**Kick-off: CO2 cylinder regulator for growing rooms**

Indoor growers dose carbon dioxide from a cylinder, and their room controller switches the gas. They need one unit: a gas pressure regulator with a contents reading, a flow reading and an electric on/off valve. We plan 20,000 a year at a middle price.

**Fits to**
- Cylinder valve DIN 477 No. 6, W21.8 x 1/14. The unit hangs from this alone and is fitted with one spanner.
- Hose of 10 to 12 mm bore.
- Controller output: 230 V, 50 Hz.

**Use**
- Flow adjustable from 1 to 25 l/min. The controller may call for gas for minutes or for hours.
- A set flow may drift by no more than a tenth as the cylinder empties.
- Both readings legible from the front at 1 m.
- Setting by hand needs no more than 1.5 N m.
- The user can also shut the gas by hand, within three turns, without losing the setting.
- If power fails, the gas stops.

**Safety**
- Cylinder pressure is 57 bar at 20 °C and about 72 bar at 30 °C. Everything on that side must bear 200 bar with a factor of at least two against bursting.
- If the regulating valve sticks open on CO2, the low-pressure side must stay below 10 bar.
- Setting the unit to its maximum must not make it vent.

**Limits**
- At most 250 mm wide, 230 mm high and 110 mm deep, without the mains lead.
- Under 2 kg complete.
- Damp rooms, 15 to 30 °C.

We are a gas-fittings maker. We don't build instruments or electrical devices, so those come in finished. Final assembly is hand work at benches.

## Design

## What the gas asks for

Three cases size the regulator:

- **Strength:** 200 bar in every inlet passage.
- **Steadiness:** inlet pressure falling from 72 bar to almost nothing while the flow holds within a tenth.
- **Failure:** the regulating valve stuck open, with the low side kept below 10 bar.

The hand is the fourth limit, at 1.5 N m.

## Reading flow without a flow meter

| Option | For | Against |
|---|---|---|
| Float tube | reads low flows | must stand upright; a clear tube exposed to knocks |
| Pressure gauge ahead of a small orifice | rugged, bought complete, reads at any angle | true only while the orifice is choked |

I choose the gauge. Above about 0.8 bar the orifice chokes, and flow follows absolute pressure. CO2 passes about 0.28 g/s per mm² per bar. A 0.9 mm bore at 5 bar gauge gives 0.64 × 0.28 × 6 × 0.85 = 0.91 g/s, or 30 l/min. That leaves margin over 25. The price is the low end: choking stops near 1.8/6 × 30 = 9 l/min.

## One stage, and how big a diaphragm

Two stages would remove the drift, but need a second valve, diaphragm and spring. One stage is enough if the seat is small and the diaphragm large. A piston of the same size loses: its ring's friction, roughly 35 N, would shift the setting by 0.3 bar.

With a 1.6 mm seat, losing 72 bar changes the force by 2.0 mm² × 7.2 MPa = 14.5 N. At 10 l/min the absolute pressure is 2 bar. Knob torque is estimated at 1.2 mm × spring force: 0.24 mm from the pitch, the rest greased friction at thread and tip.

| Effective diameter | Drift at 10 l/min | Spring force at 5.4 bar | Knob torque, greased |
|---|---|---|---|
| 25 mm | 15 % | 300 N | 0.4 N m |
| **39 mm** | **6 %** | **680 N** | **0.8 N m** |
| 60 mm | 3 % | 1,560 N | 1.9 N m |

Only the middle one meets both limits. It comes from a 44 mm chamber and a 34 mm plate.

## Spring, slack and stops

The load spring has 4 mm wire and a rate of 80 N/mm. The M10 x 1.5 screw travels 6.5 turns, 9.75 mm, until the knob's hub meets its bush. The spring is then compressed by 0.2 + 9.75 − 1.5 = 8.45 mm, giving 676 N. Less 31 N for the closing spring and gas at 57 bar, that is 5.4 bar.

The 1.5 mm is slack between the centre pad and the poppet's pin, so the valve can close fully with the knob backed out. The poppet lifts 0.8 mm. The pad then meets the seat holder. Under excess pressure the plate's skirt meets the bonnet 1 mm below its rest position.

## When the main valve sticks open

The pin stands in the seat, so the widest opening is π/4 × (1.6² − 1.2²) = 0.88 mm². The relief bore is 6 mm, 28 mm², about thirty times as much. It opens at 7.5 bar, above the highest setting of 5.4 ± 0.6 bar. Each cap is turned on test gas until its valve opens there, then locked.

## Placing everything round one slab

The body is a 20 mm slab with a 62 mm bell below. The inlet points left, the hand shut-off right and the adjusting knob down; the relief valve sits behind. The outlet slopes 30° from vertical, carrying the solenoid valve and hose barb.

Two 63 mm gauges standing upright with 10 mm between them would need ports 73 mm apart. Leaning each by 20° brings the ports to about 44 mm apart at the slab's top, and the slab stays 67 mm wide.

The shut-off cone closes a 4 mm drilling. Its M8 x 1 thread opens it by 2 mm in two turns, independently of the pressure setting.

## Materials and processes at 20,000 a year

A brass block enclosing the body, 110 × 62 × 55 mm, weighs 3.2 kg, and milling would turn most of it into chips. So the body is forged.

| Pieces | Material | Process and what it asks |
|---|---|---|
| Body | brass CW617N | hot forged, then machined; inlet, shut-off and outlet in the parting plane, relief boss along the draw, 3° draft, at least 1 mm stock on faces |
| Stem, coupling, bush, spindle, orifice, relief disc | brass C360 | turned from round bar; run-out room at threads |
| Union nut, seat holder, retainer, hose barb, relief nozzle and cap | brass C360 | turned from hexagon bar; stock sizes |
| Poppet; seat | stainless 303; acetal | turned finely |
| Centre pad | brass C260 | headed or turned, then riveted |
| Adjusting screw | steel C10C, zinc plated | headed and rolled |
| Bonnet | zinc, painted | die cast, thread and bores machined; draft of 0.5° or more, 0.4 mm stock where machined |
| Diaphragm plate, knob hub | sintered steel, blackened | pressed; straight walls |
| Spring button | S355, zinc plated | stamped; one thickness |
| Knobs, cap | ABS | moulded; the adjusting knob over its hub |
| Diaphragm; relief seal; slip ring | nitrile with fabric ply; nitrile; PET | moulded; moulded and bonded into its disc; die cut |
| Springs | spring steel; stainless 304 | coiled; load spring ends ground |

The body's 55 x 2 thread is milled, because only 6 mm lies between it and the outlet boss. The cutter gives it square flanks.

A tap leaves its last 2.5 turns incomplete. So the seat holder has a plain nose 3.3 mm long, and the spindle retainer's hole is 9.8 mm deep. With 0.3 mm less on either, the first crests would run into the incomplete thread and could jam before the piece seats.

Bought: gauges, solenoid valve with lead (closed at rest, 10 bar, 10 VA), filter, inlet washer, bonded seal, O-rings, sealing rings, knob nut and hose clip (worm drive, 12 to 20 mm).

## Building it by hand

1. Closing spring, poppet, O-ring, seat and holder go into the body from below.
2. The stem takes its filter, washer and union nut, then screws down on the bonded seal.
3. Fit the shut-off spindle, retainer and small knob, then the relief valve.
4. Fit the orifice, coupling, solenoid valve and barb. The valve swings through the bonnet's place, so it comes first. It is turned to its angle on 3 mm of spare thread before the compound sets.
5. Rivet plate, diaphragm and pad. Load the bonnet with bush, screw, button, spring, slip ring and diaphragm, and screw it on.
6. Add knob, nut and cap, then the gauges.
7. Set the relief cap; test for leaks and flow; pack the hose clip with the unit.

## Check against the brief

| Target | Verdict |
|---|---|
| Cylinder valve, one spanner | met: W21.8 x 1/14 nut, 30 mm across flats |
| Hose 10 to 12 mm | met, at 12 only with the clip packed with each unit: crests measure 11.9 and 11.5 mm, too small to hold 12 mm hose alone |
| 230 V, 50 Hz; gas stops without power | met by the bought valve |
| 1 to 25 l/min | **missed at the low end:** reads true only from about 10, though the dial is marked from 6. The weakest load spring gives 4.8 bar, which should still reach 5.8/6 × 30 = 29. One choked bore spans only 6/1.8 = 3.3 to 1, so 25 down to 1 takes three, switched by the user, each with its own scale that starts where the bore chokes |
| Hours of gas | **missed at high flow:** there is no heater, and at 30 l/min the expanding gas draws an estimated 65 W, so that flow holds for minutes only. A bought 230 V heater with thermostat must go on the body, its power proved by hours at 25 l/min; it uses up some of the 0.3 kg left |
| Drift of a tenth | **missed at the lowest flows**, where the orifice isn't choked; 6 % at 10 l/min and less above. The smaller bores would cure this too |
| Legible at 1 m | to be tested; 63 mm dials. The flow dial is drawn with two scales, CO2 and argon, and must take three for the bores |
| Knob 1.5 N m | met only with grease, 0.8; dry, about 2 |
| Hand shut-off in three turns | met: two |
| 200 bar, factor two | to be tested. The body has margin: if gas reached the inlet thread, the 2 mm wall would see 20 × 16 / (2 × 2) = 80 MPa, against about 350 MPa strength. The seat holder and the bought contents gauge, 315 bar full scale, still need a burst test |
| Below 10 bar if stuck open | to be tested; estimated under 9 on CO2 |
| No venting at maximum | met by calculation: 676 N on the 39 mm diameter is 5.7 bar with the main valve shut and its pin unloaded, so about 6.3 at most with the strongest spring, against 7.5 |
| 250 × 230 × 110 mm | to be checked: 223 × 204 × 94 as modelled, and the heater and bore switch must fit in what is left |
| Under 2 kg | to be weighed with heater and bore switch; 1.7 kg without them |
| Damp rooms | to be tested; the steel inside the vented bonnet is the concern, and the plate, only blackened, must be plated if it rusts. The solenoid valve's order must also name an enclosure rating for damp rooms |
| Middle price | not costed; to be worked out before release, with heater and bore switch |

Two trade-offs remain:

- The coupling has no swivel, so knob and bonnet must come off before the solenoid valve can be unscrewed.
- Only 1.25 mm of metal lies between the gauge ports and the gallery, so the ports can go no deeper.

The model that follows has neither the bore switch with its three scales nor the heater. The hose clip isn't in it yet either. Still to be worked out are the switch's seals and place, and the heater's power, fixing and supply; release waits for both.

design.py (build123d, millimetres) builds the pieces and their assembly, and ends with product, the parts list, where each made piece names the folder of its shop programs. Its other words: bodies: what moves as one, the first standing still; joins: how the copies of a body hold; joints: a tree, each at 0 in the pose drawn; after: joints that move first; holds_by: the pair that keeps a setting, or hand, or load; stops: copies that meet at the end of a range; followers: pushed along until they touch; springs: their two ends; cables: drawn only; order: each copy with the way it comes from, and how far; show: about six seconds of the product at work; stands: false if it is held, hung or bolted down; mounted: what a wall, door or bench holds; set: formed after fitting; slings: cloth or cord fast to two bodies; yearly: how many are made in a year; spec: the ratings, loads, sizes and flows of such a product; lead: screwed in along its way. Part 1 of 2:

FILE: design.py
from functools import cache
from math import cos, radians, tan

from build123d import *


# Threads: major diameter, pitch, tapping drill
G14, G14_PITCH, G14_DRILL = 13.16, 1.337, 11.8  # ISO 228 G1/4: gauges and outlet
G18, G18_PITCH = 9.728, 0.907  # ISO 228 G1/8: ports of the solenoid valve
W21, W21_PITCH, W21_DRILL = 21.8, 1.814, 20  # DIN 477 No. 6, W21.8 x 1/14: CO2 cylinder valve
FINE = 1  # pitch of the small metric threads
# The outlet stands in a lathe tool's way, so the bell's thread is milled; the cutter gives it square flanks
BELL_M, BELL_PITCH, BELL_TURNS, BELL_ROOT, BELL_GROOVE, BELL_PLAY, BONNET_GROOVE, FLANK_GAP = 55, 2, 5, 53, 1.25, 0.2, 0.9, 0.02
STEM_M, HOLDER_M, SPINDLE_M, RETAINER_M, RELIEF_M = 16, 16, 8, 12, 12
SCREW_M, SCREW_PITCH = 10, 1.5
EDGE, LEAD = 0.3, 0.7  # edge break; chamfer at the start of a thread
RUN, SLIP, TIGHT = 0.1, 0.05, 0.06  # fits, on the shaft's diameter
G14_LEAD, NECK_W = 0.9, 1.5  # chamfer on G1/4; width of the thread reliefs
G18_NECK, NECK_CUT = 8.4, 1.4 * FINE
TAP_RUN, G14_RUN = 1.5 * FINE, 2.1  # drilled hole under a tap's tip
TAP_LEAD, G14_TAP_LEAD = 2.5 * FINE, 4.1  # a tap's incomplete turns
UNDERCUT_D, UNDERCUT_W = 13.4, 4  # blind G1/4 threads end in an undercut
RING_CORD, RING_W, RING_SQUEEZED, RING_LEAD = 1.5, 2, 1.2, 0.4  # O-rings: cord, gland, and a 30 degree lead-in

# Body: the origin lies where the inlet's axis crosses the bonnet's
HEIGHT = 114.5  # of that origin above the floor
SLAB_T, SLAB_W, SLAB_TOP, SLAB_LOW, ARCH_R, SLAB_R = 20, 67, 21, -3, 70, 2
FORGE_DRAFT, STOCK, BLEND = 3, 1, 2
BOSS_D, INLET_END, SHUT_END = 20.5, 47, 62.5
BELL_D, BELL_RIM, BELL_SHOULDER = 62, -12.5, -15.5
BELL_FACE, BELL_NECK, BELL_CLEAR = -25, 52.8, 66.8
CHAMBER_D, CEILING, ANCHOR_D, ANCHOR_W, ANCHOR_DEEP = 44, -15.5, 48.5, 2, 1.2  # the anchor groove takes the diaphragm's bead
SEAT_Z, POCKET_D, POCKET_TOP, GUIDE_D, GUIDE_TOP = -4, 8, 10, 4, 17.5
GAUGE_X, GAUGE_TILT, GAUGE_SPOT, GAUGE_FLOOR = 15.5, 20, 16.5, 5.5
CENTRING_D, CENTRING_DEEP = 11.2, 1  # a pocket holds each gauge's sealing ring in line with its spigot
OUTLET_X, OUTLET_TILT, OUTLET_D, OUTLET_END, WEB_T, WEB_LOW, WEB_BLEND = 31, 30, 14.5, 35.5, 14, -16.5, 1.5
OUTLET_ROOT, OUTLET_THREAD = 25.5, 26.5  # the lathe tools stop short of the shut-off boss
RELIEF_BOSS_D, RELIEF_FACE, RELIEF_BORE, RISER_D, RISER_TOP = 19, 23, 6, 7, 2
GALLERY_D, DRILLING_D, BLEED_D, GAUGE_FEED, GALLERY_END = 4, 3, 2.5, 5.4, 14  # the feed clears the gauge's spigot
SHUT_SEAT, SHUT_THREAD, SHUT_BORE, SHUT_MOUTH, SHUT_BORE_D = 27, 34, 46, 52.7, 10

# Inlet
STEM_D, STEM_L = 16, 51
STEM_STUD, STEM_TIP, STEM_GAP, STEM_BORE = 16, 4, 0.5, 6  # the shoulder stands off, so that the tip clamps its bonded seal
COLLAR_D, COLLAR_T, NOSE_D, NOSE_L = 19, 6, 11.9, 5  # DIN 477 No. 6 nipple
WASHER_D, WASHER_BORE, WASHER_T, FILTER_D, FILTER_L = 18, 11.8, 2, 8, 6
BONDED_D, BONDED_WEB, BONDED_BORE, BONDED_T, BONDED_LIP = 14, 10.6, 8.7, 1, 0.15  # bonded seal M8
STEM_END = STEM_L + COLLAR_T + NOSE_L
FILTER_Z = STEM_END - FILTER_L - 1
NUT_AF, NUT_L, NUT_WALL, NUT_HOLE, NUT_THREAD = 30, 22, 4, 16.5, 15

# Main valve
SLACK, LIFT, DROP = 1.5, 0.8, 1  # with the knob backed out the pad stands clear of the pin by the slack; the poppet's lift; the way to the lower stop
SEAT_D, SEAT_T, SEAT_BORE, SEAT_RING = 10, 3, 1.6, 9.5  # wide open it passes 0.9 mm2, a thirtieth of the relief valve's bore
HOLDER_AF, HOLDER_HEAD, HOLDER_NOSE, HOLDER_BORE, HOLDER_WEB, HOLDER_PORT = 18, 4.2, 3.3, 7.5, 1.5, 2  # the nose keeps full crests out of the tap's incomplete turns
PIN_D, PIN_L, POPPET_D, POPPET_COLLAR, TAIL_D, TAIL_END = 1.2, 6, 6.5, 3.5, GUIDE_D - SLIP, 20  # the tail stands in its guide while the spring is still free
CLOSING_SPRING = dict(wire=0.8, outer=6.4, active_coils=5, free_length=15.5, fitted_length=POCKET_TOP - SEAT_Z - POPPET_COLLAR)

# Diaphragm and adjuster
DIAPHRAGM_D, DIAPHRAGM_T, SQUEEZED, ROLL_T, ROLL_SAG, SLIP_T = 53, 2, 1.6, 1.4, 1.5, 0.5
RIM_BEAD_W, RIM_BEAD_H = 1.4, 1
PLATE_D, PLATE_T, PLATE_WALL, PLATE_HUB_D, PLATE_HUB_L = 34, 2.5, 2, 16.5, 5
PAD_D, PAD_T, PAD_SHANK, PAD_TAIL, RIVET_D, RIVET_T = 12, 2.5, 6, 4, 6, 1.5
LOAD_SPRING = dict(wire=4, outer=25, active_coils=3.5, free_length=36, fitted_length=35.8)  # 80 N/mm, ends ground: 5.4 bar at the stop
BUTTON_D, BUTTON_T, DIMPLE_TOP, DIMPLE_BASE, DIMPLE_H = 28.4, 2, 7, 15, 3
BUTTON_UNDER = [(0, DIMPLE_H - BUTTON_T), (DIMPLE_TOP, DIMPLE_H - BUTTON_T, 1), (DIMPLE_BASE, -BUTTON_T, 1 + BUTTON_T)]
BUTTON_OVER = [(0, DIMPLE_H), (DIMPLE_TOP + BUTTON_T * 2 / 3, DIMPLE_H, 1 + BUTTON_T), (DIMPLE_BASE + BUTTON_T * 2 / 3, 0, 1)]
TIP_D, TIP_L, TIP_R, STOP_D, STOP_T, SCREW_FLATS, FLATS_L = 6, 3.5, 2, 15, 3, 7, 18
TRAVEL = 6.5 * SCREW_PITCH
BUSH_D, BUSH_L, FLANGE_D, FLANGE_T = 15, 12.5, 19, 2
COUNTERBORE_D, COUNTERBORE_DEEP = 10.5, 2.5  # takes the screw's unthreaded end, so that its collar reaches the bush
DIAPHRAGM_Z = BELL_FACE - SQUEEZED
PLATE_Z = DIAPHRAGM_Z - PLATE_T
BUTTON_Z = PLATE_Z - LOAD_SPRING["fitted_length"]
TIP_Z = BUTTON_Z - BUTTON_T + DIMPLE_H
BUSH_Z = TIP_Z - TIP_L - STOP_T
HUB_Z = BUSH_Z - BUSH_L - TRAVEL
HOLDER_Z, GLAND_Z, GLAND_D = BELL_FACE + PAD_T + SLACK + LIFT, SEAT_Z - RING_W, SEAT_D + 2 * RING_SQUEEZED
HOLDER_L = GLAND_Z - HOLDER_Z  # its nose bottoms on the body and closes the O-ring's gland
HOLDER_FLOOR, PAD_NOSE = SEAT_Z - SEAT_T - HOLDER_Z, SEAT_Z - PIN_L - SLACK - DIAPHRAGM_Z
SCREW_BLANK = SCREW_M - 0.65 * SCREW_PITCH
SCREW_L = BUSH_Z - HUB_Z + FLATS_L

# Bonnet: measured down from its rim
BONNET_RIM, BONNET_CONE, NECK_D, BONNET_WALL, DRAFT = 13, 24.5, 36, 3, 1
NOTCHES, NOTCH_W, NOTCH_DEEP, NOTCH_TOP, BONNET_TURN = 8, 9, 1.6, 2.5, 27
BONNET_BOSS_D, BONNET_BOSS_L, VENT_D, VENT_R = 21, 6, 2, 12.5
BONNET_MINOR, BONNET_NECK, BONNET_NECK_W, PILOT_L = DIAPHRAGM_D + BELL_PLAY, 55.2, 2, 1.6  # the pilot under the thread's relief centres diaphragm and slip ring
CAST_STOCK, BONNET_STEP = 0.4, 5  # the step lies between the ledge and a 45 degree cone
PLATE_H = SLIP_T + BONNET_STEP + (CHAMBER_D - PLATE_D) / 2 - DROP
BONNET_LEDGE = BELL_SHOULDER - DIAPHRAGM_Z + SLIP_T
BONNET_START = FLANK_GAP - BELL_GROOVE + BELL_PITCH * ((BONNET_TURN - 180) / 360 - 3)  # tightened, its loaded flank lies on the bell's
BONNET_FLOOR = BELL_SHOULDER - BUSH_Z + FLANGE_T

# Adjusting knob: measured down from its mouth
KNOB_Z, KNOB_L, KNOB_FLARE, KNOB_MOUTH, KNOB_D = -61, 49, 27, 40, 48
FLUTES, FLUTE_R, FLUTE_FLOOR, KNOB_TURN = 6, 45, 21.5, 23
KNOB_BORE, KNOB_DEEP, KNOB_RECESS, KNOB_WALL, KNOB_BOSS_D = 37, 24, 38.6, 2.5, 25
HUB_D, HUB_L, HUB_AF, HUB_LIP = 15, 8, 18, 1.5  # steel hub that the knob is moulded over
CAP_H, CAP_R = 4.5, 4
SKIRT_H, SKIRT_T, KEY_W, KEY_OUT, PLAY = 3, 1.2, 3, 2, 0.2
TONGUE_H, TONGUE_W, SLIT_W, BEAD, BEAD_Z, PRY_W, PRY_H = 8, 8, 1.5, 0.25, 6.5, 6, 1  # the cap snaps in by two tongues, and is prised off at a notch
CATCH_D = KNOB_RECESS - 0.12  # after the draft up to the bead

# Shut-off valve
SMALL_X, SMALL_L, SMALL_MOUTH, SMALL_D, SMALL_R, SMALL_FLOOR, SMALL_FLUTE_R = 51.5, 24.5, 26, 28, 4.5, 13.1, 30
SMALL_BORE, SMALL_HUB, GRIP_D, GRIP_L = 22, 10.5, 6, 6
OPENING, SPINDLE_TIP, CONE_D, SHANK_D, RING_BORE = 2, 2, 5.5, 7, 7.5
RETAINER_AF, RETAINER_HEAD, RETAINER_L = 14, 2.5, 6.5
SPARE_THREAD = 1.5  # full thread ahead of the shut spindle, so that its cone can bed in
GRIP_X = SMALL_X + SMALL_L - KNOB_WALL - GRIP_L
SPINDLE_THREAD, PISTON, RING_LAND = SHUT_THREAD + TAP_LEAD + SPARE_THREAD - LEAD - SHUT_SEAT, SHUT_BORE + 1 - SHUT_SEAT, 1.2  # from the seat's edge
PISTON_END, GRIP = SHUT_END - RETAINER_L - OPENING - SHUT_SEAT, GRIP_X - SHUT_SEAT

# Relief valve
RELIEF_AF, RELIEF_HEX, RELIEF_STUD, RELIEF_SPIGOT, LIP_D, LIP_H = 16, 8, 10, 8, 6.6, 6
SEAL_D, SEAL_T, SEAL_BITE, DISC_D, DISC_T, DISC_STEM, RELIEF_LIFT, BLOW_D = 8, 2, 0.4, 10.8, 3, 7, 2.3, 4.5  # the lift leaves room for setting the cap
RELIEF_SPRING = dict(wire=1, outer=9.5, active_coils=5, free_length=19.5, fitted_length=11.5)
RELIEF_SET = 1.5  # the cap stands off the hexagon: it is turned on a rig until the valve opens at 7.5 bar (0.9 bar a turn), and locked
CAP_Z, CAP_TAP = RELIEF_HEX + RELIEF_SET, RELIEF_SPIGOT + 1
DISC_Z = RELIEF_SPIGOT - RELIEF_SET + LIP_H - SEAL_BITE
BLOW_Z = DISC_Z + RELIEF_LIFT - BLOW_D / 2
RELIEF_DEEP = DISC_Z + DISC_T + RELIEF_SPRING["fitted_length"]
RELIEF_WALL, GASKET_D, GASKET_BORE, GASKET_T = 2, 15.5, 12.2, 1.5  # DIN 7603 ring

# Outlet
ORIFICE_D, ORIFICE_L, ORIFICE_BORE, ORIFICE_FEED, ORIFICE_LAND = 7, 5, 0.9, 2.5, 1.5  # 30 l/min at 5 bar; the sealing ring keeps it in
SEALING_D, SEALING_BORE, SEALING_T = 11, 5.5, 3.2  # EN 837 ring for G1/4
COUPLING_Z, COUPLING_D, COUPLING_L, COUPLING_KEY = 29, 17, 12.5, 5
COUPLING_GAP = 3  # the valve meets no shoulder: it is turned to its angle on the spare thread, in sealing compound
COUPLING_FLOOR, COUPLING_END = OUTLET_END + SEALING_T - COUPLING_Z, COUPLING_L + COUPLING_GAP
G18_L, BARB_AF, BARB_HEX, BARB_NECK, BARB_D, BARB_BORE = 8, 12, 3.5, 10, 12, 6
BARB_FIRST, BARB_STEP, BARB_BACK, BARB_L = 9.5, 8.5, 1.6, 25

# Gauges, bought
GAUGE_D, GAUGE_BACK, GAUGE_FRONT, GAUGE_C, GAUGE_SW, STUD_L, STUD_NECK = 63, 9.5, 18, 39, 14, 14, 3
CASE_D, CASE_T, WINDOW_T, WINDOW_RIM, DIAL_UP, DIAL_T = 61.5, 0.6, 1, 3, 11.5, 0.5
POINTER_L, POINTER_REST, SWEEP, DIAL_SCREWS, DIAL_SCREW_DOWN, STOP_PIN_R = 23, 130, 265, 9, 16, 19.5
FULL_BAR, FLOW_BAR, CO2_FLOW, ARGON_FLOW, CO2_R, ARGON_R = 315, 5, 30, 32, 17.5, 19  # ends of the scales; radii of the flow scales' lines


def share(flow, full=CO2_FLOW):
    """Where a flow lies on the dial: behind a choked orifice it follows the absolute pressure."""
    return (flow / full * (FLOW_BAR + 1) - 1) / FLOW_BAR


# Rows of ticks: inner radius, length, width, and their places as shares of the sweep
BAR_SCALE = [(*tick, [bar / FULL_BAR for bar in bars]) for *tick, bars in (
    (23.8, 2.4, 0.4, [*range(0, 311, 10), FULL_BAR]), (22.6, 3.6, 0.5, range(0, 301, 50)), (22.6, 2, 1.3, range(0, 301, 100)), (21, 7, 1.4, [200]))]
FLOW_SCALE = [(*tick, [share(flow, full) for flow in flows]) for *tick, full, flows in (
    (CO2_R - 1.4, 1.4, 0.3, CO2_FLOW, range(6, 31)), (CO2_R - 2.6, 2.6, 0.5, CO2_FLOW, range(10, 31, 5)),
    (ARGON_R, 1.4, 0.3, ARGON_FLOW, range(6, 33)), (ARGON_R, 2.8, 0.5, ARGON_FLOW, [*range(6, 31, 3), ARGON_FLOW]), (CO2_R - 2, 7, 0.7, ARGON_FLOW, [24]))] + [(ARGON_R, 3.5, 0.5, [0])]

# Solenoid valve, bought: x along the flow, z toward the coil
VALVE_L, VALVE_H, VALVE_T, VALVE_END, BARREL_D, DOME_D, DOME_H, LUG_D, LUG_X, LUG_Y = 35, 16, 15, 4.5, 13, 16, 12.5, 6.5, 9.5, 5
COIL_W, COIL_H, COIL_Z, COIL_FRONT, COIL_BACK, TUBE_D, TUBE_OUT = 22, 27.5, 17, 11, 18, 10, 5.5
VALVE_SEAT, VALVE_BORE, PLUNGER_D, PLUNGER_L, STROKE = 6, 2.5, 8.8, 21, 1.5
PLUG_W, PLUG_L, PLUG_Z, GLAND_Y, GLAND_END, CABLE_D = 28, 29, 12, 38, -6, 6.5
CABLE_RUN = [(52.5, 45, -0.3), (50, 24, 0), (65, -18, 0.4)]  # x, z and slope

CUT = Mode.SUBTRACT


def port(x, angle):
    """A frame on the body whose z points out of a boss."""
    return Location((x, 0, 0), (0, angle, 0))


INLET, SHUT, OUTLET = port(0, -90), port(0, 90), port(OUTLET_X, 180 - OUTLET_TILT)
GAUGE_PORTS = port(-GAUGE_X, -GAUGE_TILT), port(GAUGE_X, GAUGE_TILT)
RELIEF = Location((GAUGE_X, 0, 0), (-90, 0, 0))
# Floors of the ports, along their frames
POCKET_STEPS = [(HOLDER_M, GLAND_Z - TAP_RUN), (HOLDER_M - FINE, GLAND_Z), (GLAND_D, SEAT_Z), (POCKET_D, POCKET_TOP), (GUIDE_D, GUIDE_TOP)]
INLET_FLOOR = INLET_END - STEM_STUD - BONDED_T
RETAINER_TAP = SHUT_MOUTH + TAP_RUN
GAUGE_LEDGE = GAUGE_FLOOR + CENTRING_DEEP
GAUGE_THREAD = GAUGE_LEDGE + G14_RUN + G14_TAP_LEAD  # the undercut reaches up to here, and takes all of the tap's lead
RELIEF_FLOOR = RELIEF_FACE + GASKET_T - RELIEF_STUD - TAP_LEAD - TAP_RUN
LEAD_IN = RING_LEAD / tan(radians(30))
OUTLET_TURNED = [(G14 - 2 * G14_LEAD, OUTLET_END), (G14, OUTLET_END - G14_LEAD), (G14, OUTLET_ROOT)]


def rod(d, z0, z1, mode=Mode.ADD):
    with Locations((0, 0, (z0 + z1) / 2)):
        Cylinder(d / 2, abs(z1 - z0), mode=mode)


def bore(d, z0, z1):
    rod(d, z0, z1, CUT)


def taper(d0, z0, d1, z1, mode=Mode.ADD):
    with Locations(Location((0, 0, (z0 + z1) / 2), (0 if z1 > z0 else 180, 0, 0))):
        Cone(d0 / 2, d1 / 2, abs(z1 - z0), mode=mode)


def drilled(d, z0, z1):
    """A blind hole that ends in the point of a 118 degree drill."""
    bore(d, z0, z1)
    taper(d, z1, 0, z1 + (1 if z1 > z0 else -1) * d / 2 / tan(radians(59)), CUT)


def hexagon(af, z0, z1):
    """Hexagon bar with its corners turned off at 30 degrees."""
    corner, flat = af / cos(radians(30)), 0.97 * af
    drop = (corner + 1 - flat) / 2 * tan(radians(30))
    with BuildPart() as bar:
        with BuildSketch(Plane.XY.offset(z0)):
            RegularPolygon(af / 2, 6, major_radius=False)
        extrude(amount=z1 - z0)
        add(spun((0, z0), (flat, z0), (corner + 1, z0 + drop), (corner + 1, z1 - drop), (flat, z1), (0, z1)), mode=Mode.INTERSECT)
    add(bar.part)


def spun(*corners):
    """A solid of revolution through (diameter, z) or (diameter, z, radius)."""
    with BuildPart() as solid:
        with BuildSketch(Plane.XZ) as half:
            Polygon(*[(d / 2, z) for d, z, *_ in corners], align=None)
            for d, z, r in (c for c in corners if len(c) == 3):
                fillet(half.vertices().sort_by_distance((d / 2, z))[0], r)
        revolve(axis=Axis.Z)
    return solid.part


def rims(builder, *places):
    """The circular edges at (diameter, z)."""
    circles = builder.edges().filter_by(GeomType.CIRCLE)
    return [e for e in circles for d, z in places if abs(2 * e.radius - d) < 0.005 and (e.arc_center - Vector(0, 0, z)).length < 0.005]


def lean(length, angle=DRAFT):
    """What draft takes off a diameter over this length."""
    return 2 * length * tan(radians(angle))


def ring(outer, inner, thickness):
    with BuildPart() as part:
        rod(outer, 0, thickness)
        bore(inner, 0, thickness)
    return part.part


def coil(spring):
    """A coil spring, as the room that it takes when fitted."""
    return ring(spring["outer"], spring["outer"] - 2 * spring["wire"], spring["fitted_length"])


def helical_groove(inner, outer, width, top, angle=0):
    """Cuts the bonnet's right-handed thread; the groove's upper flank starts at this height and angle."""
    with BuildPart(mode=Mode.PRIVATE) as turn:
        with BuildSketch(Plane.XZ):
            with Locations(((inner + outer) / 4, -width / 2)):
                Rectangle((outer - inner) / 2, width)
        sweep(path=Edge.make_helix(BELL_PITCH, BELL_PITCH, inner / 2), is_frenet=True)
    for k in range(BELL_TURNS):
        add(Location((0, 0, top + k * BELL_PITCH), (0, 0, angle)) * turn.part, mode=CUT)


def web():
    """The flat web between the bell and the outlet."""
    with BuildPart() as solid:
        with BuildSketch(Plane.XZ):
            Polygon((CHAMBER_D / 2, 0), (CHAMBER_D / 2, WEB_LOW), (OUTLET_X - WEB_LOW * tan(radians(OUTLET_TILT)), WEB_LOW), (OUTLET_X, 0), align=None)
        extrude(amount=WEB_T / 2, taper=FORGE_DRAFT)
        fillet(solid.faces().sort_by(Axis.Y)[0].edges().sort_by(Axis.Z)[0], STOCK)
        mirror(about=Plane.XZ)
    return solid.part

@cache
def forging():
    shoulder = SLAB_TOP - ARCH_R + (ARCH_R**2 - SLAB_W**2 / 4) ** 0.5
    with BuildPart() as blank:
        with BuildSketch(Plane.XZ) as arch:
            with BuildLine():
                Polyline((-SLAB_W / 2, shoulder), (-SLAB_W / 2, SLAB_LOW), (SLAB_W / 2, SLAB_LOW), (SLAB_W / 2, shoulder))
                ThreePointArc((-SLAB_W / 2, shoulder), (0, SLAB_TOP), (SLAB_W / 2, shoulder))
            make_face()
            fillet(arch.vertices(), SLAB_R + 1)
        extrude(amount=SLAB_T / 2, taper=FORGE_DRAFT)
        fillet(blank.faces().sort_by(Axis.Y)[0].edges(), SLAB_R)
        mirror(about=Plane.XZ)
        with BuildSketch(Plane.YZ.offset(-INLET_END - 3 * STOCK)):  # inlet and shut-off bosses, flush with the slab
            Circle(BOSS_D / 2)
            Rectangle(SLAB_T, BOSS_D + 1, mode=Mode.INTERSECT)
        extrude(amount=INLET_END + SHUT_END + 6 * STOCK)
        fillet([e for e in blank.edges(Select.NEW) if e.center().Z > 0], BLEND)
        add(spun((0, BELL_FACE - 4 * STOCK), (BELL_M + 2 * STOCK, BELL_FACE - 4 * STOCK), (BELL_M + 2 * STOCK, BELL_SHOULDER - 4 * STOCK, BLEND), (BELL_D, BELL_SHOULDER - 1.5 * STOCK, BLEND),
                 (BELL_D, BELL_RIM, 3), (0, BELL_RIM + BELL_D / 2)), rotation=(0, 0, 90))
        fillet(blank.edges(Select.NEW), BLEND + 1)
        rough = G14 + 2.2 * STOCK
        add(web() + OUTLET * spun((0, 0), (OUTLET_D, 0), (OUTLET_D, OUTLET_ROOT), (rough, OUTLET_ROOT + STOCK), (rough, OUTLET_END + STOCK, 1), (0, OUTLET_END + 2 * STOCK)))
        fillet(blank.edges(Select.NEW), WEB_BLEND)
        with Locations(RELIEF):
            add(spun((0, 0), (RELIEF_BOSS_D + lean(RELIEF_FACE, FORGE_DRAFT), 0), (RELIEF_BOSS_D, RELIEF_FACE + STOCK, 1), (0, RELIEF_FACE + STOCK)))
        fillet(blank.edges(Select.NEW), BLEND)
        left, right, low = -INLET_END - 2 * STOCK, SHUT_END + 2 * STOCK, BELL_FACE - 2.5 * STOCK
        slope = lean(BELL_D / 2, FORGE_DRAFT)
        with BuildPart(mode=CUT):  # draft on the ends that are faced off
            for end, way in ((left, -1), (right, 1)):
                with BuildSketch(Plane.XY.offset(-BOSS_D / 2 - 1)):
                    Polygon((end, 0), (end - way * slope / 2, BELL_D / 2), (end + way * 5, 0), (end - way * slope / 2, -BELL_D / 2), align=None)
                extrude(amount=BOSS_D + 2, dir=(0, 0, 1))
            with BuildSketch(Plane.YZ):
                Polygon((0, low), (BELL_D, low + slope), (0, low - 10), (-BELL_D, low + slope), align=None)
            extrude(amount=BELL_D / 2 + 1, both=True)
    return blank.part


def make_body():
    neck = BELL_SHOULDER - BELL_GROOVE
    with BuildPart() as spigot:
        rod(BELL_M - BELL_PLAY, BELL_FACE, neck)
        chamfer(rims(spigot, (BELL_M - BELL_PLAY, BELL_FACE)), LEAD)
        helical_groove(BELL_ROOT, BELL_M + 1, BELL_GROOVE, BELL_SHOULDER - BELL_TURNS * BELL_PITCH, 180)
    with BuildPart() as body:
        add(forging())
        bore(BELL_CLEAR, BELL_SHOULDER, BELL_FACE - 5)
        rod(BELL_NECK, BELL_SHOULDER, neck)
        add(spigot.part)
        bore(CHAMBER_D, BELL_FACE, CEILING)
        chamfer(rims(body, (CHAMBER_D, BELL_FACE)), EDGE)
        add(Pos(0, 0, BELL_FACE) * ring(ANCHOR_D + ANCHOR_W, ANCHOR_D - ANCHOR_W, ANCHOR_DEEP), mode=CUT)
        for d, top in POCKET_STEPS:
            bore(d, CEILING, top)
        with Locations((GAUGE_X, 0, 0)):  # riser from the chamber to the relief valve and the outlet gallery
            bore(RISER_D, CEILING, RISER_TOP)
        with Locations(INLET):
            bore(BOSS_D + 1, INLET_END, INLET_END + 5)
            bore(STEM_M, INLET_END, INLET_FLOOR + TAP_RUN)
            bore(STEM_M - FINE, INLET_END, INLET_FLOOR)
            bore(GALLERY_D, INLET_END, 0)
        with Locations(SHUT):
            bore(BOSS_D + 1, SHUT_END, SHUT_END + 5)
            for d, floor in ((RETAINER_M, RETAINER_TAP), (RETAINER_M - FINE, SHUT_MOUTH), (SHUT_BORE_D, SHUT_BORE), (SPINDLE_M, SHUT_THREAD), (SPINDLE_M - FINE, SHUT_SEAT)):
                bore(d, SHUT_END, floor)
            taper(SHUT_BORE_D + 2 * RING_LEAD, SHUT_MOUTH, SHUT_BORE_D, SHUT_MOUTH - LEAD_IN, CUT)
            drilled(GALLERY_D, SHUT_END, GALLERY_END)
        with Locations(*GAUGE_PORTS):  # EN 837
            bore(G14, SLAB_TOP + 2, GAUGE_THREAD)
            bore(UNDERCUT_D, GAUGE_THREAD, GAUGE_LEDGE)
            bore(CENTRING_D, GAUGE_LEDGE, GAUGE_FLOOR)
            bore(GAUGE_FEED, SLAB_TOP, 0)
        with Locations(RELIEF):
            bore(RELIEF_BOSS_D + 1, RELIEF_FACE, RELIEF_FACE + 5)
            bore(RELIEF_M, RELIEF_FACE, RELIEF_FLOOR + TAP_RUN)
            bore(RELIEF_M - FINE, RELIEF_FACE, RELIEF_FLOOR)
            bore(RELIEF_BORE, RELIEF_FACE, 0)
        with Locations(OUTLET):
            add(spun(*OUTLET_TURNED, (OUTLET_D + 2, OUTLET_ROOT), (OUTLET_D + 2, OUTLET_END + 5), (0, OUTLET_END + 5), (0, OUTLET_END)), mode=CUT)
            bore(ORIFICE_D, OUTLET_END, OUTLET_END - ORIFICE_L)
            bore(DRILLING_D, OUTLET_END, 0)
    return body.part


def make_inlet_stem():
    plain, start = STEM_M - NECK_CUT, STEM_TIP - STEM_STUD
    with BuildPart() as stem:
        rod(plain, -STEM_STUD, STEM_GAP)
        taper(plain, start, STEM_M, start + LEAD)
        rod(STEM_M, start + LEAD, STEM_GAP - NECK_W)
        rod(STEM_D, STEM_GAP, STEM_L)  # a collet on this shank screws it in
        rod(COLLAR_D, STEM_L, STEM_L + COLLAR_T)
        rod(NOSE_D, STEM_L, STEM_END)
        bore(STEM_BORE, -STEM_STUD, STEM_END)
        bore(FILTER_D, FILTER_Z, STEM_END)
        chamfer(rims(stem, (NOSE_D, STEM_END)), EDGE)
    return stem.part


def make_union_nut():
    with BuildPart() as nut:
        hexagon(NUT_AF, 0, NUT_L)
        bore(NUT_HOLE, 0, NUT_L)
        bore(W21_DRILL, NUT_WALL, NUT_L)
        bore(W21, NUT_L - NUT_THREAD, NUT_L)
        chamfer(rims(nut, (W21, NUT_L)), EDGE)
    return nut.part


def make_filter():
    with BuildPart() as plug:
        rod(FILTER_D + TIGHT, 0, FILTER_L)
        with Locations((0, 0), *PolarLocations(2, 6)):  # its pores
            bore(1.4, 0, FILTER_L)
    return plug.part


def make_bonded_seal_lip():
    crest = (BONDED_BORE + BONDED_WEB) / 2
    with BuildPart() as lip:
        add(spun((BONDED_BORE, EDGE), (crest, -BONDED_LIP), (BONDED_WEB, 0), (BONDED_WEB, BONDED_T), (crest, BONDED_T + BONDED_LIP), (BONDED_BORE, BONDED_T - EDGE)))
    return lip.part


def make_seat_holder():
    plain = HOLDER_M - NECK_CUT
    with BuildPart() as holder:
        hexagon(HOLDER_AF, 0, HOLDER_HEAD)
        rod(plain, HOLDER_HEAD, HOLDER_L)
        rod(HOLDER_M, HOLDER_HEAD + NECK_W, HOLDER_L - HOLDER_NOSE - LEAD)
        taper(HOLDER_M, HOLDER_L - HOLDER_NOSE - LEAD, plain, HOLDER_L - HOLDER_NOSE)
        bore(SEAT_D, HOLDER_FLOOR, HOLDER_L)
        bore(BLEED_D, 0, HOLDER_L)
        bore(HOLDER_BORE, 0, HOLDER_FLOOR - HOLDER_WEB)
        chamfer(rims(holder, (HOLDER_BORE, 0)), EDGE)
        with Locations(Location((0, 0, HOLDER_HEAD / 2), (90, 0, 0))):  # gas leaves here when the pad lies on the head
            bore(HOLDER_PORT, -HOLDER_AF, HOLDER_AF)
    return holder.part


def make_seat():
    with BuildPart() as seat:
        rod(SEAT_D - SLIP, -SEAT_T, -LEAD_IN)
        taper(SEAT_D - SLIP, -LEAD_IN, SEAT_D - SLIP - 2 * RING_LEAD, 0)  # leads it into the O-ring
        bore(SEAT_BORE, -SEAT_T, 0)
        chamfer(rims(seat, (SEAT_D - SLIP, -SEAT_T)), EDGE)
    return seat.part


def make_poppet():
    root, top = (PIN_D - SEAT_BORE) / 2, (POPPET_D - SEAT_BORE) / 2
    with BuildPart() as poppet:
        rod(PIN_D, -PIN_L, root)
        taper(PIN_D, root, POPPET_D, top)  # the cone meets the seat's edge at z = 0
        rod(POPPET_D, top, POPPET_COLLAR)
        rod(TAIL_D, top, TAIL_END)
        chamfer(rims(poppet, (TAIL_D, TAIL_END)), EDGE)
    return poppet.part


def make_closing_spring():
    return coil(CLOSING_SPRING)


def make_load_spring():
    return coil(LOAD_SPRING)


def make_relief_spring():
    return coil(RELIEF_SPRING)


def make_diaphragm():
    inner, outer = PLATE_D / 2, CHAMBER_D / 2 - 0.3
    middle, low = (inner + outer) / 2, (DIAPHRAGM_T - ROLL_T) / 2
    with BuildPart() as diaphragm:  # NBR, pressed with a ply of polyamide fabric in it
        with BuildSketch(Plane.XZ):  # the roll that lets the middle rise
            with BuildLine():
                Polyline((inner, low), (inner, 0), (PAD_SHANK / 2, 0), (PAD_SHANK / 2, DIAPHRAGM_T), (inner + 0.3, DIAPHRAGM_T))
                ThreePointArc((inner + 0.3, DIAPHRAGM_T), (middle, low + ROLL_T - ROLL_SAG), (outer - 0.3, DIAPHRAGM_T))
                Polyline((outer - 0.3, DIAPHRAGM_T), (DIAPHRAGM_D / 2, DIAPHRAGM_T), (DIAPHRAGM_D / 2, 0), (outer, 0), (outer, low))
                ThreePointArc((outer, low), (middle, low - ROLL_SAG), (inner, low))
            make_face()
            with Locations((ANCHOR_D / 2, DIAPHRAGM_T)):  # the bead that anchors the rim
                RectangleRounded(RIM_BEAD_W, 2 * RIM_BEAD_H, 0.5)
        revolve(axis=Axis.Z)
    return diaphragm.part


def make_slip_ring():
    return ring(DIAPHRAGM_D, CHAMBER_D, SLIP_T)


def make_diaphragm_plate():
    inside = PLATE_D - 2 * PLATE_WALL
    with BuildPart() as plate:
        rod(PLATE_D, -PLATE_H, 0)  # the skirt stops on the bonnet's cone
        bore(inside, -PLATE_H, -PLATE_T)
        rod(PLATE_HUB_D, -PLATE_HUB_L, 0)  # centres the spring
        fillet(rims(plate, (inside, -PLATE_T), (PLATE_HUB_D, -PLATE_T)), EDGE)
        add(spun((PLATE_D - 3, 0), (PLATE_D - 0.5, -LEAD), (PLATE_D, -LEAD), (PLATE_D, 0)), mode=CUT)  # eases the rubber over the rim
        bore(PAD_TAIL + RUN, -PLATE_HUB_L, 0)
    return plate.part


def make_centre_pad():
    with BuildPart() as pad:
        rod(PAD_SHANK, 0, PAD_NOSE)
        rod(PAD_D, SQUEEZED, SQUEEZED + PAD_T)
        fillet(rims(pad, (PAD_SHANK, PAD_NOSE), (PAD_D, SQUEEZED), (PAD_D, SQUEEZED + PAD_T)), EDGE)
        rod(PAD_TAIL, -PLATE_HUB_L, 0)
        rod(RIVET_D, -PLATE_HUB_L - RIVET_T, -PLATE_HUB_L)  # riveted over the plate
    return pad.part


def make_spring_button():
    with BuildPart() as button:
        add(spun(*BUTTON_UNDER, (BUTTON_D, -BUTTON_T), (BUTTON_D, 0), *BUTTON_OVER[::-1]))
    return button.part


def make_adjusting_screw():
    with BuildPart() as screw:
        rod(SCREW_M, -SCREW_L, -SCREW_PITCH)
        rod(SCREW_BLANK, -SCREW_PITCH, 0)
        rod(STOP_D, 0, STOP_T)
        rod(TIP_D, STOP_T, STOP_T + TIP_L)
        fillet(rims(screw, (TIP_D, STOP_T + TIP_L)), TIP_R)  # tip and thread are greased
        fillet(rims(screw, (STOP_D, 0), (STOP_D, STOP_T)), EDGE)
        with Locations(*[(0, side * (SCREW_FLATS + SCREW_M) / 2, FLATS_L / 2 - SCREW_L) for side in (-1, 1)]):  # flats key the knob
            Box(SCREW_M, SCREW_M, FLATS_L, mode=CUT)
    return screw.part


def make_tapped_bush():
    with BuildPart() as bush:
        rod(FLANGE_D, -FLANGE_T, 0)
        rod(BUSH_D + TIGHT, -BUSH_L, 0)  # knurled: the crests stand 0.3 over this size
        bore(SCREW_M, -BUSH_L, 0)
        drilled(COUNTERBORE_D, 0, -COUNTERBORE_DEEP)
        chamfer(rims(bush, (BUSH_D + TIGHT, -BUSH_L)), LEAD)
        chamfer(rims(bush, (FLANGE_D, 0)), EDGE)
    return bush.part


@cache
def bonnet_casting():
    end, room, cone = BONNET_FLOOR + BONNET_WALL, NECK_D - 2 * BONNET_WALL, -BONNET_LEDGE - BONNET_STEP
    thread, seat = BONNET_MINOR - 2 * CAST_STOCK, BUSH_D - 2 * CAST_STOCK
    with BuildPart() as casting:
        add(spun((thread, CAST_STOCK), (BELL_D, CAST_STOCK), (BELL_D - lean(BONNET_RIM), -BONNET_RIM, 2), (NECK_D, -BONNET_CONE, 1), (NECK_D - lean(end - BONNET_CONE, DRAFT / 2), -end, 2),
                 (BONNET_BOSS_D + lean(BONNET_BOSS_L), -end, 0.5), (BONNET_BOSS_D, -end - BONNET_BOSS_L), (seat - lean(BONNET_WALL + BONNET_BOSS_L), -end - BONNET_BOSS_L), (seat, -BONNET_FLOOR),
                 (room - lean(end - BONNET_CONE), -BONNET_FLOOR, 0.8), (room, cone - (CHAMBER_D - room) / 2, 3), (CHAMBER_D, cone, 2), (CHAMBER_D + lean(BONNET_STEP), CAST_STOCK - BONNET_LEDGE),
                 (thread - lean(BONNET_LEDGE), CAST_STOCK - BONNET_LEDGE, 0.5)))
        with BuildPart(mode=CUT):  # spanner notches
            with BuildSketch(Plane.XY.offset(-NOTCH_TOP)):
                with PolarLocations(BELL_D / 2 - NOTCH_DEEP + 3, NOTCHES):
                    RectangleRounded(6, NOTCH_W, 0.8)
            extrude(amount=-BONNET_RIM - 2, taper=-DRAFT)
        with PolarLocations(VENT_R, 2):  # vents under the knob
            taper(VENT_D, -end, VENT_D + lean(BONNET_WALL, 2), -BONNET_FLOOR, CUT)
    return casting.part


def make_bonnet():
    with BuildPart() as bonnet:
        add(bonnet_casting())
        bore(BELL_D + 1, 0, 1)
        bore(BONNET_MINOR, -BONNET_LEDGE, 0)
        chamfer(rims(bonnet, (BONNET_MINOR, 0)), LEAD)
        bore(BONNET_NECK, PILOT_L - BONNET_LEDGE, PILOT_L + BONNET_NECK_W - BONNET_LEDGE)
        bore(BUSH_D, -2 * BONNET_FLOOR, -BONNET_LEDGE)
        helical_groove(BELL_ROOT - 1, BELL_M, BONNET_GROOVE, BONNET_START)
    return bonnet.part


def flutes(floor, radius, z, length):
    """Hollows for the fingers; they deepen toward the mouth by the draft."""
    with PolarLocations(floor + radius, FLUTES, 180 / FLUTES):
        with Locations(Location((0, 0, z), (0, -DRAFT, 0))):
            Cylinder(radius, 2 * length, mode=CUT)


def hub_blank():
    with BuildPart() as blank:
        rod(HUB_D, -HUB_L, 0)
        with BuildSketch(Plane.XY.offset(-HUB_LIP)) as flange:
            RegularPolygon(HUB_AF / 2, 6, major_radius=False)
            fillet(flange.vertices(), 1)
        extrude(amount=2 * HUB_LIP - HUB_L)
    return blank.part


def make_knob_hub():
    with BuildPart() as hub:
        add(hub_blank())
        with BuildSketch():  # keyed on the screw's flats
            Circle((SCREW_M + PLAY) / 2)
            Rectangle(2 * SCREW_M, SCREW_FLATS + PLAY, mode=Mode.INTERSECT)
        extrude(amount=-HUB_L, mode=CUT)
    return hub.part

def make_knob():
    hub, flare = HUB_Z - KNOB_Z, KNOB_D - lean(KNOB_L - KNOB_FLARE, 0.6 * DRAFT)
    dish, recess = BONNET_BOSS_D + 3, KNOB_RECESS - lean(KNOB_L - KNOB_DEEP)
    with BuildPart() as knob:
        add(spun((KNOB_BORE, 0), (KNOB_MOUTH, 0, 0.6), (flare, -KNOB_FLARE, 40), (KNOB_D, -KNOB_L), (KNOB_RECESS, -KNOB_L), (CATCH_D, BEAD_Z - BEAD - KNOB_L),
                 (CATCH_D + 2 * BEAD, BEAD_Z - KNOB_L), (KNOB_RECESS - lean(TONGUE_H), TONGUE_H + 0.5 - KNOB_L), (recess, -KNOB_DEEP - KNOB_WALL, 0.6),
                 (recess - 3, -KNOB_DEEP - KNOB_WALL, 0.6), (KNOB_BOSS_D + lean(HUB_L), hub - KNOB_WALL, 2), (KNOB_BOSS_D, hub - HUB_L), (0, hub - HUB_L), (0, hub),
                 (dish, hub, 1), (KNOB_BORE - lean(KNOB_DEEP, DRAFT / 2), 0.5 - KNOB_DEEP, 1)))
        flutes(FLUTE_FLOOR, FLUTE_R, -KNOB_L, KNOB_L)
        with BuildSketch(Plane.XY.offset(-KNOB_L)):  # grooves thin the lands and key the cap
            with PolarLocations(KNOB_RECESS / 2, FLUTES):
                RectangleRounded(2 * KEY_OUT + PLAY, KEY_W + PLAY, 0.5)
        extrude(amount=KNOB_L - KNOB_DEEP - KNOB_WALL, taper=DRAFT, mode=CUT)
        add(Pos(0, 0, hub) * hub_blank(), mode=CUT)
    return knob.part


def pry_notch():
    with BuildPart() as notch:
        with Locations((0, FLUTE_FLOOR, -PRY_H / 2)):
            Box(PRY_W, 3, PRY_H)
    return notch.part


def make_knob_cap():
    inside = KNOB_RECESS - 2 * SKIRT_T
    with BuildPart() as cap:
        with BuildSketch():
            Circle(KNOB_D / 2)
            with PolarLocations(FLUTE_FLOOR + FLUTE_R, FLUTES, 180 / FLUTES):
                Circle(FLUTE_R, mode=CUT)
        extrude(amount=-CAP_H)
        fillet(cap.edges().group_by(Axis.Z)[0], CAP_R)
        add(spun((0, 0), (KNOB_RECESS, 0), (CATCH_D, BEAD_Z - BEAD), (CATCH_D + 2 * BEAD, BEAD_Z), (CATCH_D - 0.4, TONGUE_H), (0, TONGUE_H)))
        with PolarLocations(KNOB_RECESS / 2 + KEY_OUT / 2 - 0.5, 2):  # two keys line the flutes up
            Box(KEY_OUT + 0.6, KEY_W, SKIRT_H - 0.5, align=(Align.CENTER, Align.CENTER, Align.MIN))
        add(spun((0, KNOB_WALL - CAP_H), (inside - lean(TONGUE_H), KNOB_WALL - CAP_H, 1), (inside, TONGUE_H), (0, TONGUE_H)), mode=CUT)
        for width, z in ((SLIT_W, 0), (KNOB_D, SKIRT_H)):  # slits free the tongues, and the rest of the skirt is low
            with BuildSketch(Plane.XY.offset(z)):
                with GridLocations(TONGUE_W + width, 0, 2, 1):
                    Rectangle(width, KNOB_D)
            extrude(amount=TONGUE_H, mode=CUT)
        add(pry_notch(), mode=CUT)
    return cap.part


def make_spindle():
    tip, full, piston_d = (SPINDLE_TIP - GALLERY_D) / 2, (CONE_D - GALLERY_D) / 2, SHUT_BORE_D - RUN
    with BuildPart() as spindle:
        taper(SPINDLE_TIP, tip, CONE_D, full)  # the cone meets the seat's edge at z = 0
        rod(CONE_D, full, SPINDLE_THREAD)
        rod(SPINDLE_M, SPINDLE_THREAD, PISTON - NECK_W)
        rod(SPINDLE_M - NECK_CUT, SPINDLE_THREAD, PISTON)
        rod(piston_d, PISTON, PISTON + RING_LAND)
        rod(RING_BORE, PISTON, PISTON_END)
        rod(piston_d, PISTON + RING_LAND + RING_W, PISTON_END)
        rod(SHANK_D - RUN, PISTON_END, GRIP)
        rod(GRIP_D + TIGHT, GRIP, GRIP + GRIP_L)  # knurled: the crests stand 0.3 over this size
        chamfer(rims(spindle, (SPINDLE_M, SPINDLE_THREAD)), LEAD)
        chamfer(rims(spindle, (piston_d, PISTON), (GRIP_D + TIGHT, GRIP + GRIP_L)), EDGE)
    return spindle.part


def make_o_ring(inner, cord):
    with BuildPart() as seal:
        Torus((inner + cord) / 2, cord / 2)
    return seal.part


def make_spindle_retainer():
    with BuildPart() as retainer:
        hexagon(RETAINER_AF, 0, RETAINER_HEAD)
        rod(RETAINER_M - NECK_CUT, -NECK_W, 0)
        rod(RETAINER_M, -RETAINER_L, -NECK_W)
        chamfer(rims(retainer, (RETAINER_M, -RETAINER_L)), LEAD)
        bore(SHANK_D, -RETAINER_L, RETAINER_HEAD)
    return retainer.part


def make_shut_off_knob():
    hub, floor = SMALL_X - GRIP_X, KNOB_WALL - SMALL_L
    with BuildPart() as knob:
        add(spun((SMALL_BORE, 0), (SMALL_MOUTH, 0, 0.6), (SMALL_D + 0.4, -SMALL_L, SMALL_R), (0, -SMALL_L), (0, floor), (GRIP_D, floor), (GRIP_D, hub), (SMALL_HUB, hub),
                 (SMALL_HUB + lean(GRIP_L), floor, 0.6), (SMALL_BORE - lean(SMALL_L, DRAFT / 2), floor, 2)))
        flutes(SMALL_FLOOR, SMALL_FLUTE_R, SMALL_R - SMALL_L, SMALL_L)
    return knob.part


def make_relief_nozzle():
    top, plain = RELIEF_HEX + RELIEF_SPIGOT, RELIEF_M - NECK_CUT
    with BuildPart() as nozzle:
        hexagon(RELIEF_AF, 0, RELIEF_HEX)
        rod(plain, -NECK_W, RELIEF_HEX + NECK_W)
        rod(RELIEF_M, -RELIEF_STUD, -NECK_W)
        rod(RELIEF_M, RELIEF_HEX + NECK_W, top)
        chamfer(rims(nozzle, (RELIEF_M, -RELIEF_STUD), (RELIEF_M, top)), LEAD)
        taper(LIP_D + 2, top, LIP_D, top + LIP_H)
        bore(RELIEF_BORE, -RELIEF_STUD, top + LIP_H)
    return nozzle.part


def make_relief_seal():
    with BuildPart() as seal:
        rod(SEAL_D - RUN, 0, SEAL_T)  # NBR, 70 Shore A, bonded into the disc
    return seal.part


def make_relief_disc():
    end = DISC_T + RELIEF_SPRING["fitted_length"] - RELIEF_LIFT
    with BuildPart() as disc:
        rod(DISC_D, 0, DISC_T)
        rod(DISC_STEM, 0, end)
        bore(SEAL_D, 0, SEAL_T)
        chamfer(rims(disc, (DISC_D, 0), (DISC_STEM, end)), EDGE)
    return disc.part


def make_relief_cap():
    with BuildPart() as cap:
        hexagon(RELIEF_AF, 0, RELIEF_DEEP + RELIEF_WALL)
        bore(RELIEF_M - FINE, 0, RELIEF_DEEP)
        bore(RELIEF_M, 0, CAP_TAP)
        bore(BLEED_D, 0, RELIEF_DEEP + RELIEF_WALL)
        with Locations(Location((0, 0, BLOW_Z), (90, 0, 0))):  # blow-off holes
            bore(BLOW_D, -RELIEF_AF, RELIEF_AF)
    return cap.part


def make_orifice():
    with BuildPart() as orifice:
        rod(ORIFICE_D + TIGHT / 2, 0, ORIFICE_L)
        chamfer(rims(orifice, (ORIFICE_D + TIGHT / 2, 0)), EDGE)
        drilled(ORIFICE_FEED, 0, ORIFICE_L - ORIFICE_LAND - 0.5)
        bore(ORIFICE_BORE, 0, ORIFICE_L)
    return orifice.part


def make_outlet_coupling():
    with BuildPart() as coupling:
        rod(COUPLING_D, 0, COUPLING_L)
        rod(G18, 0, COUPLING_END + G18_L)
        chamfer(rims(coupling, (G18, COUPLING_END + G18_L), (COUPLING_D, COUPLING_L)), LEAD)
        chamfer(rims(coupling, (COUPLING_D, 0)), EDGE)
        bore(G14, 0, COUPLING_FLOOR - G14_RUN)
        bore(UNDERCUT_D, COUPLING_FLOOR - UNDERCUT_W, COUPLING_FLOOR)
        with BuildSketch():  # the gas way takes a hexagon key
            RegularPolygon(COUPLING_KEY / 2, 6, major_radius=False)
        extrude(amount=COUPLING_END + G18_L, mode=CUT)
    return coupling.part


def make_hose_barb():
    second = BARB_FIRST + BARB_STEP
    with BuildPart() as barb:
        hexagon(BARB_AF, 0, BARB_HEX)
        add(spun((0, BARB_HEX), (BARB_NECK, BARB_HEX), (BARB_NECK, BARB_FIRST - BARB_BACK), (BARB_D, BARB_FIRST, 1.5), (BARB_NECK, second - BARB_BACK, 1.5),
                 (BARB_D - 0.4, second, 1.5), (BARB_NECK - 0.4, BARB_L, 0.5), (0, BARB_L)))
        rod(G18_NECK, -NECK_W, 0)
        rod(G18, -G18_L, -NECK_W)
        chamfer(rims(barb, (G18, -G18_L)), LEAD)
        bore(BARB_BORE, -G18_L, BARB_L)
    return barb.part


def make_knob_nut():
    with BuildPart() as nut:  # ISO 4032 M10
        with BuildSketch():
            RegularPolygon(8, 6, major_radius=False)
            Circle(SCREW_M / 2, mode=CUT)
        extrude(amount=8.4)
    return nut.part


DIAL = Location((0, 0, GAUGE_C), (90, 0, 0))  # z points out of the gauge's face


def make_gauge_socket():
    top = DIAL_UP + DIAL_T
    with BuildPart() as socket:
        with Locations((0, 0, GAUGE_C / 2 + 2)):
            Box(GAUGE_SW, GAUGE_SW, GAUGE_C + 4)
        add(spun((0, 0), (GAUGE_SW, 0), (2 * GAUGE_SW, 4), (2 * GAUGE_SW, 2 * GAUGE_C), (0, 2 * GAUGE_C)), mode=Mode.INTERSECT)
        rod(G14 - 1, -STUD_NECK, 0)
        rod(G14, -STUD_L, -STUD_NECK)
        chamfer(rims(socket, (G14, -STUD_L)), G14_LEAD)
        rod(5, -STUD_L - 2, 0)  # EN 837 spigot
        bore(BLEED_D, -STUD_L - 2, 0)
        with Locations(DIAL):
            rod(1.5, 0, top + 2)  # the pointer's arbor; Bourdon tube and movement are left out
            with Locations((-DIAL_SCREWS / 2, -DIAL_SCREW_DOWN), (DIAL_SCREWS / 2, -DIAL_SCREW_DOWN)):  # dial screws
                rod(3, 0, DIAL_UP)
                rod(2, 0, top)
                taper(3.6, top, 2.6, top + 0.9)
                with Locations((0, 0, top + 0.9)):
                    Box(2, 0.5, 1, mode=CUT)
                    Box(0.5, 2, 1, mode=CUT)
    return socket.part


def make_gauge_case():
    with BuildPart() as case:
        with Locations(DIAL):
            add(spun((0, -GAUGE_BACK), (CASE_D, -GAUGE_BACK, 2), (CASE_D, GAUGE_FRONT - WINDOW_T), (CASE_D - 2 * CASE_T, GAUGE_FRONT - WINDOW_T), (CASE_D - 2 * CASE_T, -GAUGE_SW / 2), (0, -GAUGE_SW / 2)))
        Box(GAUGE_SW, GAUGE_SW, GAUGE_C, mode=CUT)
    return case.part


def make_gauge_window():
    with BuildPart() as window:
        with Locations(DIAL):
            add(spun((0, GAUGE_FRONT), (GAUGE_D, GAUGE_FRONT, 1), (GAUGE_D, GAUGE_FRONT - WINDOW_RIM), (CASE_D, GAUGE_FRONT - WINDOW_RIM), (CASE_D, GAUGE_FRONT - WINDOW_T), (0, GAUGE_FRONT - WINDOW_T)))
    return window.part


def make_gauge_dial(ticks, lines=()):
    with BuildPart() as dial:
        with BuildSketch(Plane(DIAL).offset(DIAL_UP)):
            Circle(CASE_D / 2 - CASE_T)
            Circle(1, mode=CUT)
            with Locations((-DIAL_SCREWS / 2, -DIAL_SCREW_DOWN), (DIAL_SCREWS / 2, -DIAL_SCREW_DOWN)):
                Circle(1, mode=CUT)
            for radius, length, width, places in ticks:
                with Locations(*[Rot(0, 0, POINTER_REST - SWEEP * place) * Pos(0, radius + length / 2) for place in places]):
                    Rectangle(width, length, mode=CUT)
            for radius in lines:
                SlotArc(Edge.make_circle(radius, start_angle=90 + POINTER_REST - SWEEP, end_angle=90 + POINTER_REST), 0.25, mode=CUT)
        extrude(amount=DIAL_T)
        with Locations(DIAL * Rot(0, 0, POINTER_REST) * Pos(-1.25, STOP_PIN_R)):  # zero pin
            rod(1, DIAL_UP, DIAL_UP + DIAL_T + 2.5)
    return dial.part


def make_gauge_pointer():
    with BuildPart() as pointer:
        with BuildSketch(Plane(DIAL * Rot(0, 0, POINTER_REST)).offset(DIAL_UP + DIAL_T + 1.3)):
            Polygon((-2, 0), (-3.7, -9), (-2, -11), (2, -11), (3.7, -9), (2, 0), (0.5, POINTER_L), (-0.5, POINTER_L), align=None)
            Circle(3)
            Circle(0.8, mode=CUT)
        extrude(amount=0.6)
    return pointer.part


def make_valve_body():
    with BuildPart() as body:
        with Locations(port(0, 90)):
            rod(BARREL_D, -VALVE_L / 2, VALVE_L / 2)
        with GridLocations(VALVE_L - VALVE_END, 0, 2, 1):
            Box(VALVE_END, VALVE_T, VALVE_H)
        chamfer(body.edges(Select.LAST).filter_by(Axis.X).filter_by(lambda e: abs(e.center().Y) > VALVE_T / 2 - 0.1), 1.8)
        rod(DOME_D, 2, DOME_H)
        with GridLocations(2 * LUG_X, 2 * LUG_Y, 2, 2):  # fixing lugs
            rod(LUG_D, -BARREL_D / 2 - 0.5, BARREL_D / 2)
        with GridLocations(2 * LUG_X, 2 * LUG_Y + 1, 2, 2):
            bore(2.5, -VALVE_H / 2, -4.5)
        with Locations(port(0, 90), port(0, -90)):
            bore(G18, VALVE_L / 2, VALVE_L / 2 - G18_L - 2)
        bore(DOME_D - 4, VALVE_SEAT - 1, DOME_H)  # plunger room, seat and drillings
        rod(VALVE_BORE + 1.5, VALVE_SEAT - 1, VALVE_SEAT)
        bore(VALVE_BORE, 0, VALVE_SEAT)
        with Locations((-4.2, 0, 0)):
            bore(VALVE_BORE, 0, VALVE_SEAT)
        with Locations(port(0, 90)):
            bore(DRILLING_D, -1.8, VALVE_L / 2)
            bore(DRILLING_D, -VALVE_L / 2, -2.8)
    return body.part


def make_valve_nut():
    with BuildPart() as nut:
        hexagon(14, DOME_H, COIL_Z)
        rod(DOME_D - 4, DOME_H - 4, DOME_H)
        bore(TUBE_D, DOME_H - 4, COIL_Z)
    return nut.part


def make_valve_tube():
    top = COIL_Z + COIL_H
    with BuildPart() as tube:
        rod(TUBE_D, DOME_H - 4, top)
        rod(TUBE_D - 3, top, top + TUBE_OUT)
        for z in (0, 2, TUBE_OUT - 1):  # clip and ridges that hold the coil on
            rod(TUBE_D + 1 - 2 * (z > 0), top + z, top + z + 1)
        bore(PLUNGER_D + 0.2, DOME_H - 4, VALVE_SEAT + PLUNGER_L + STROKE)
    return tube.part
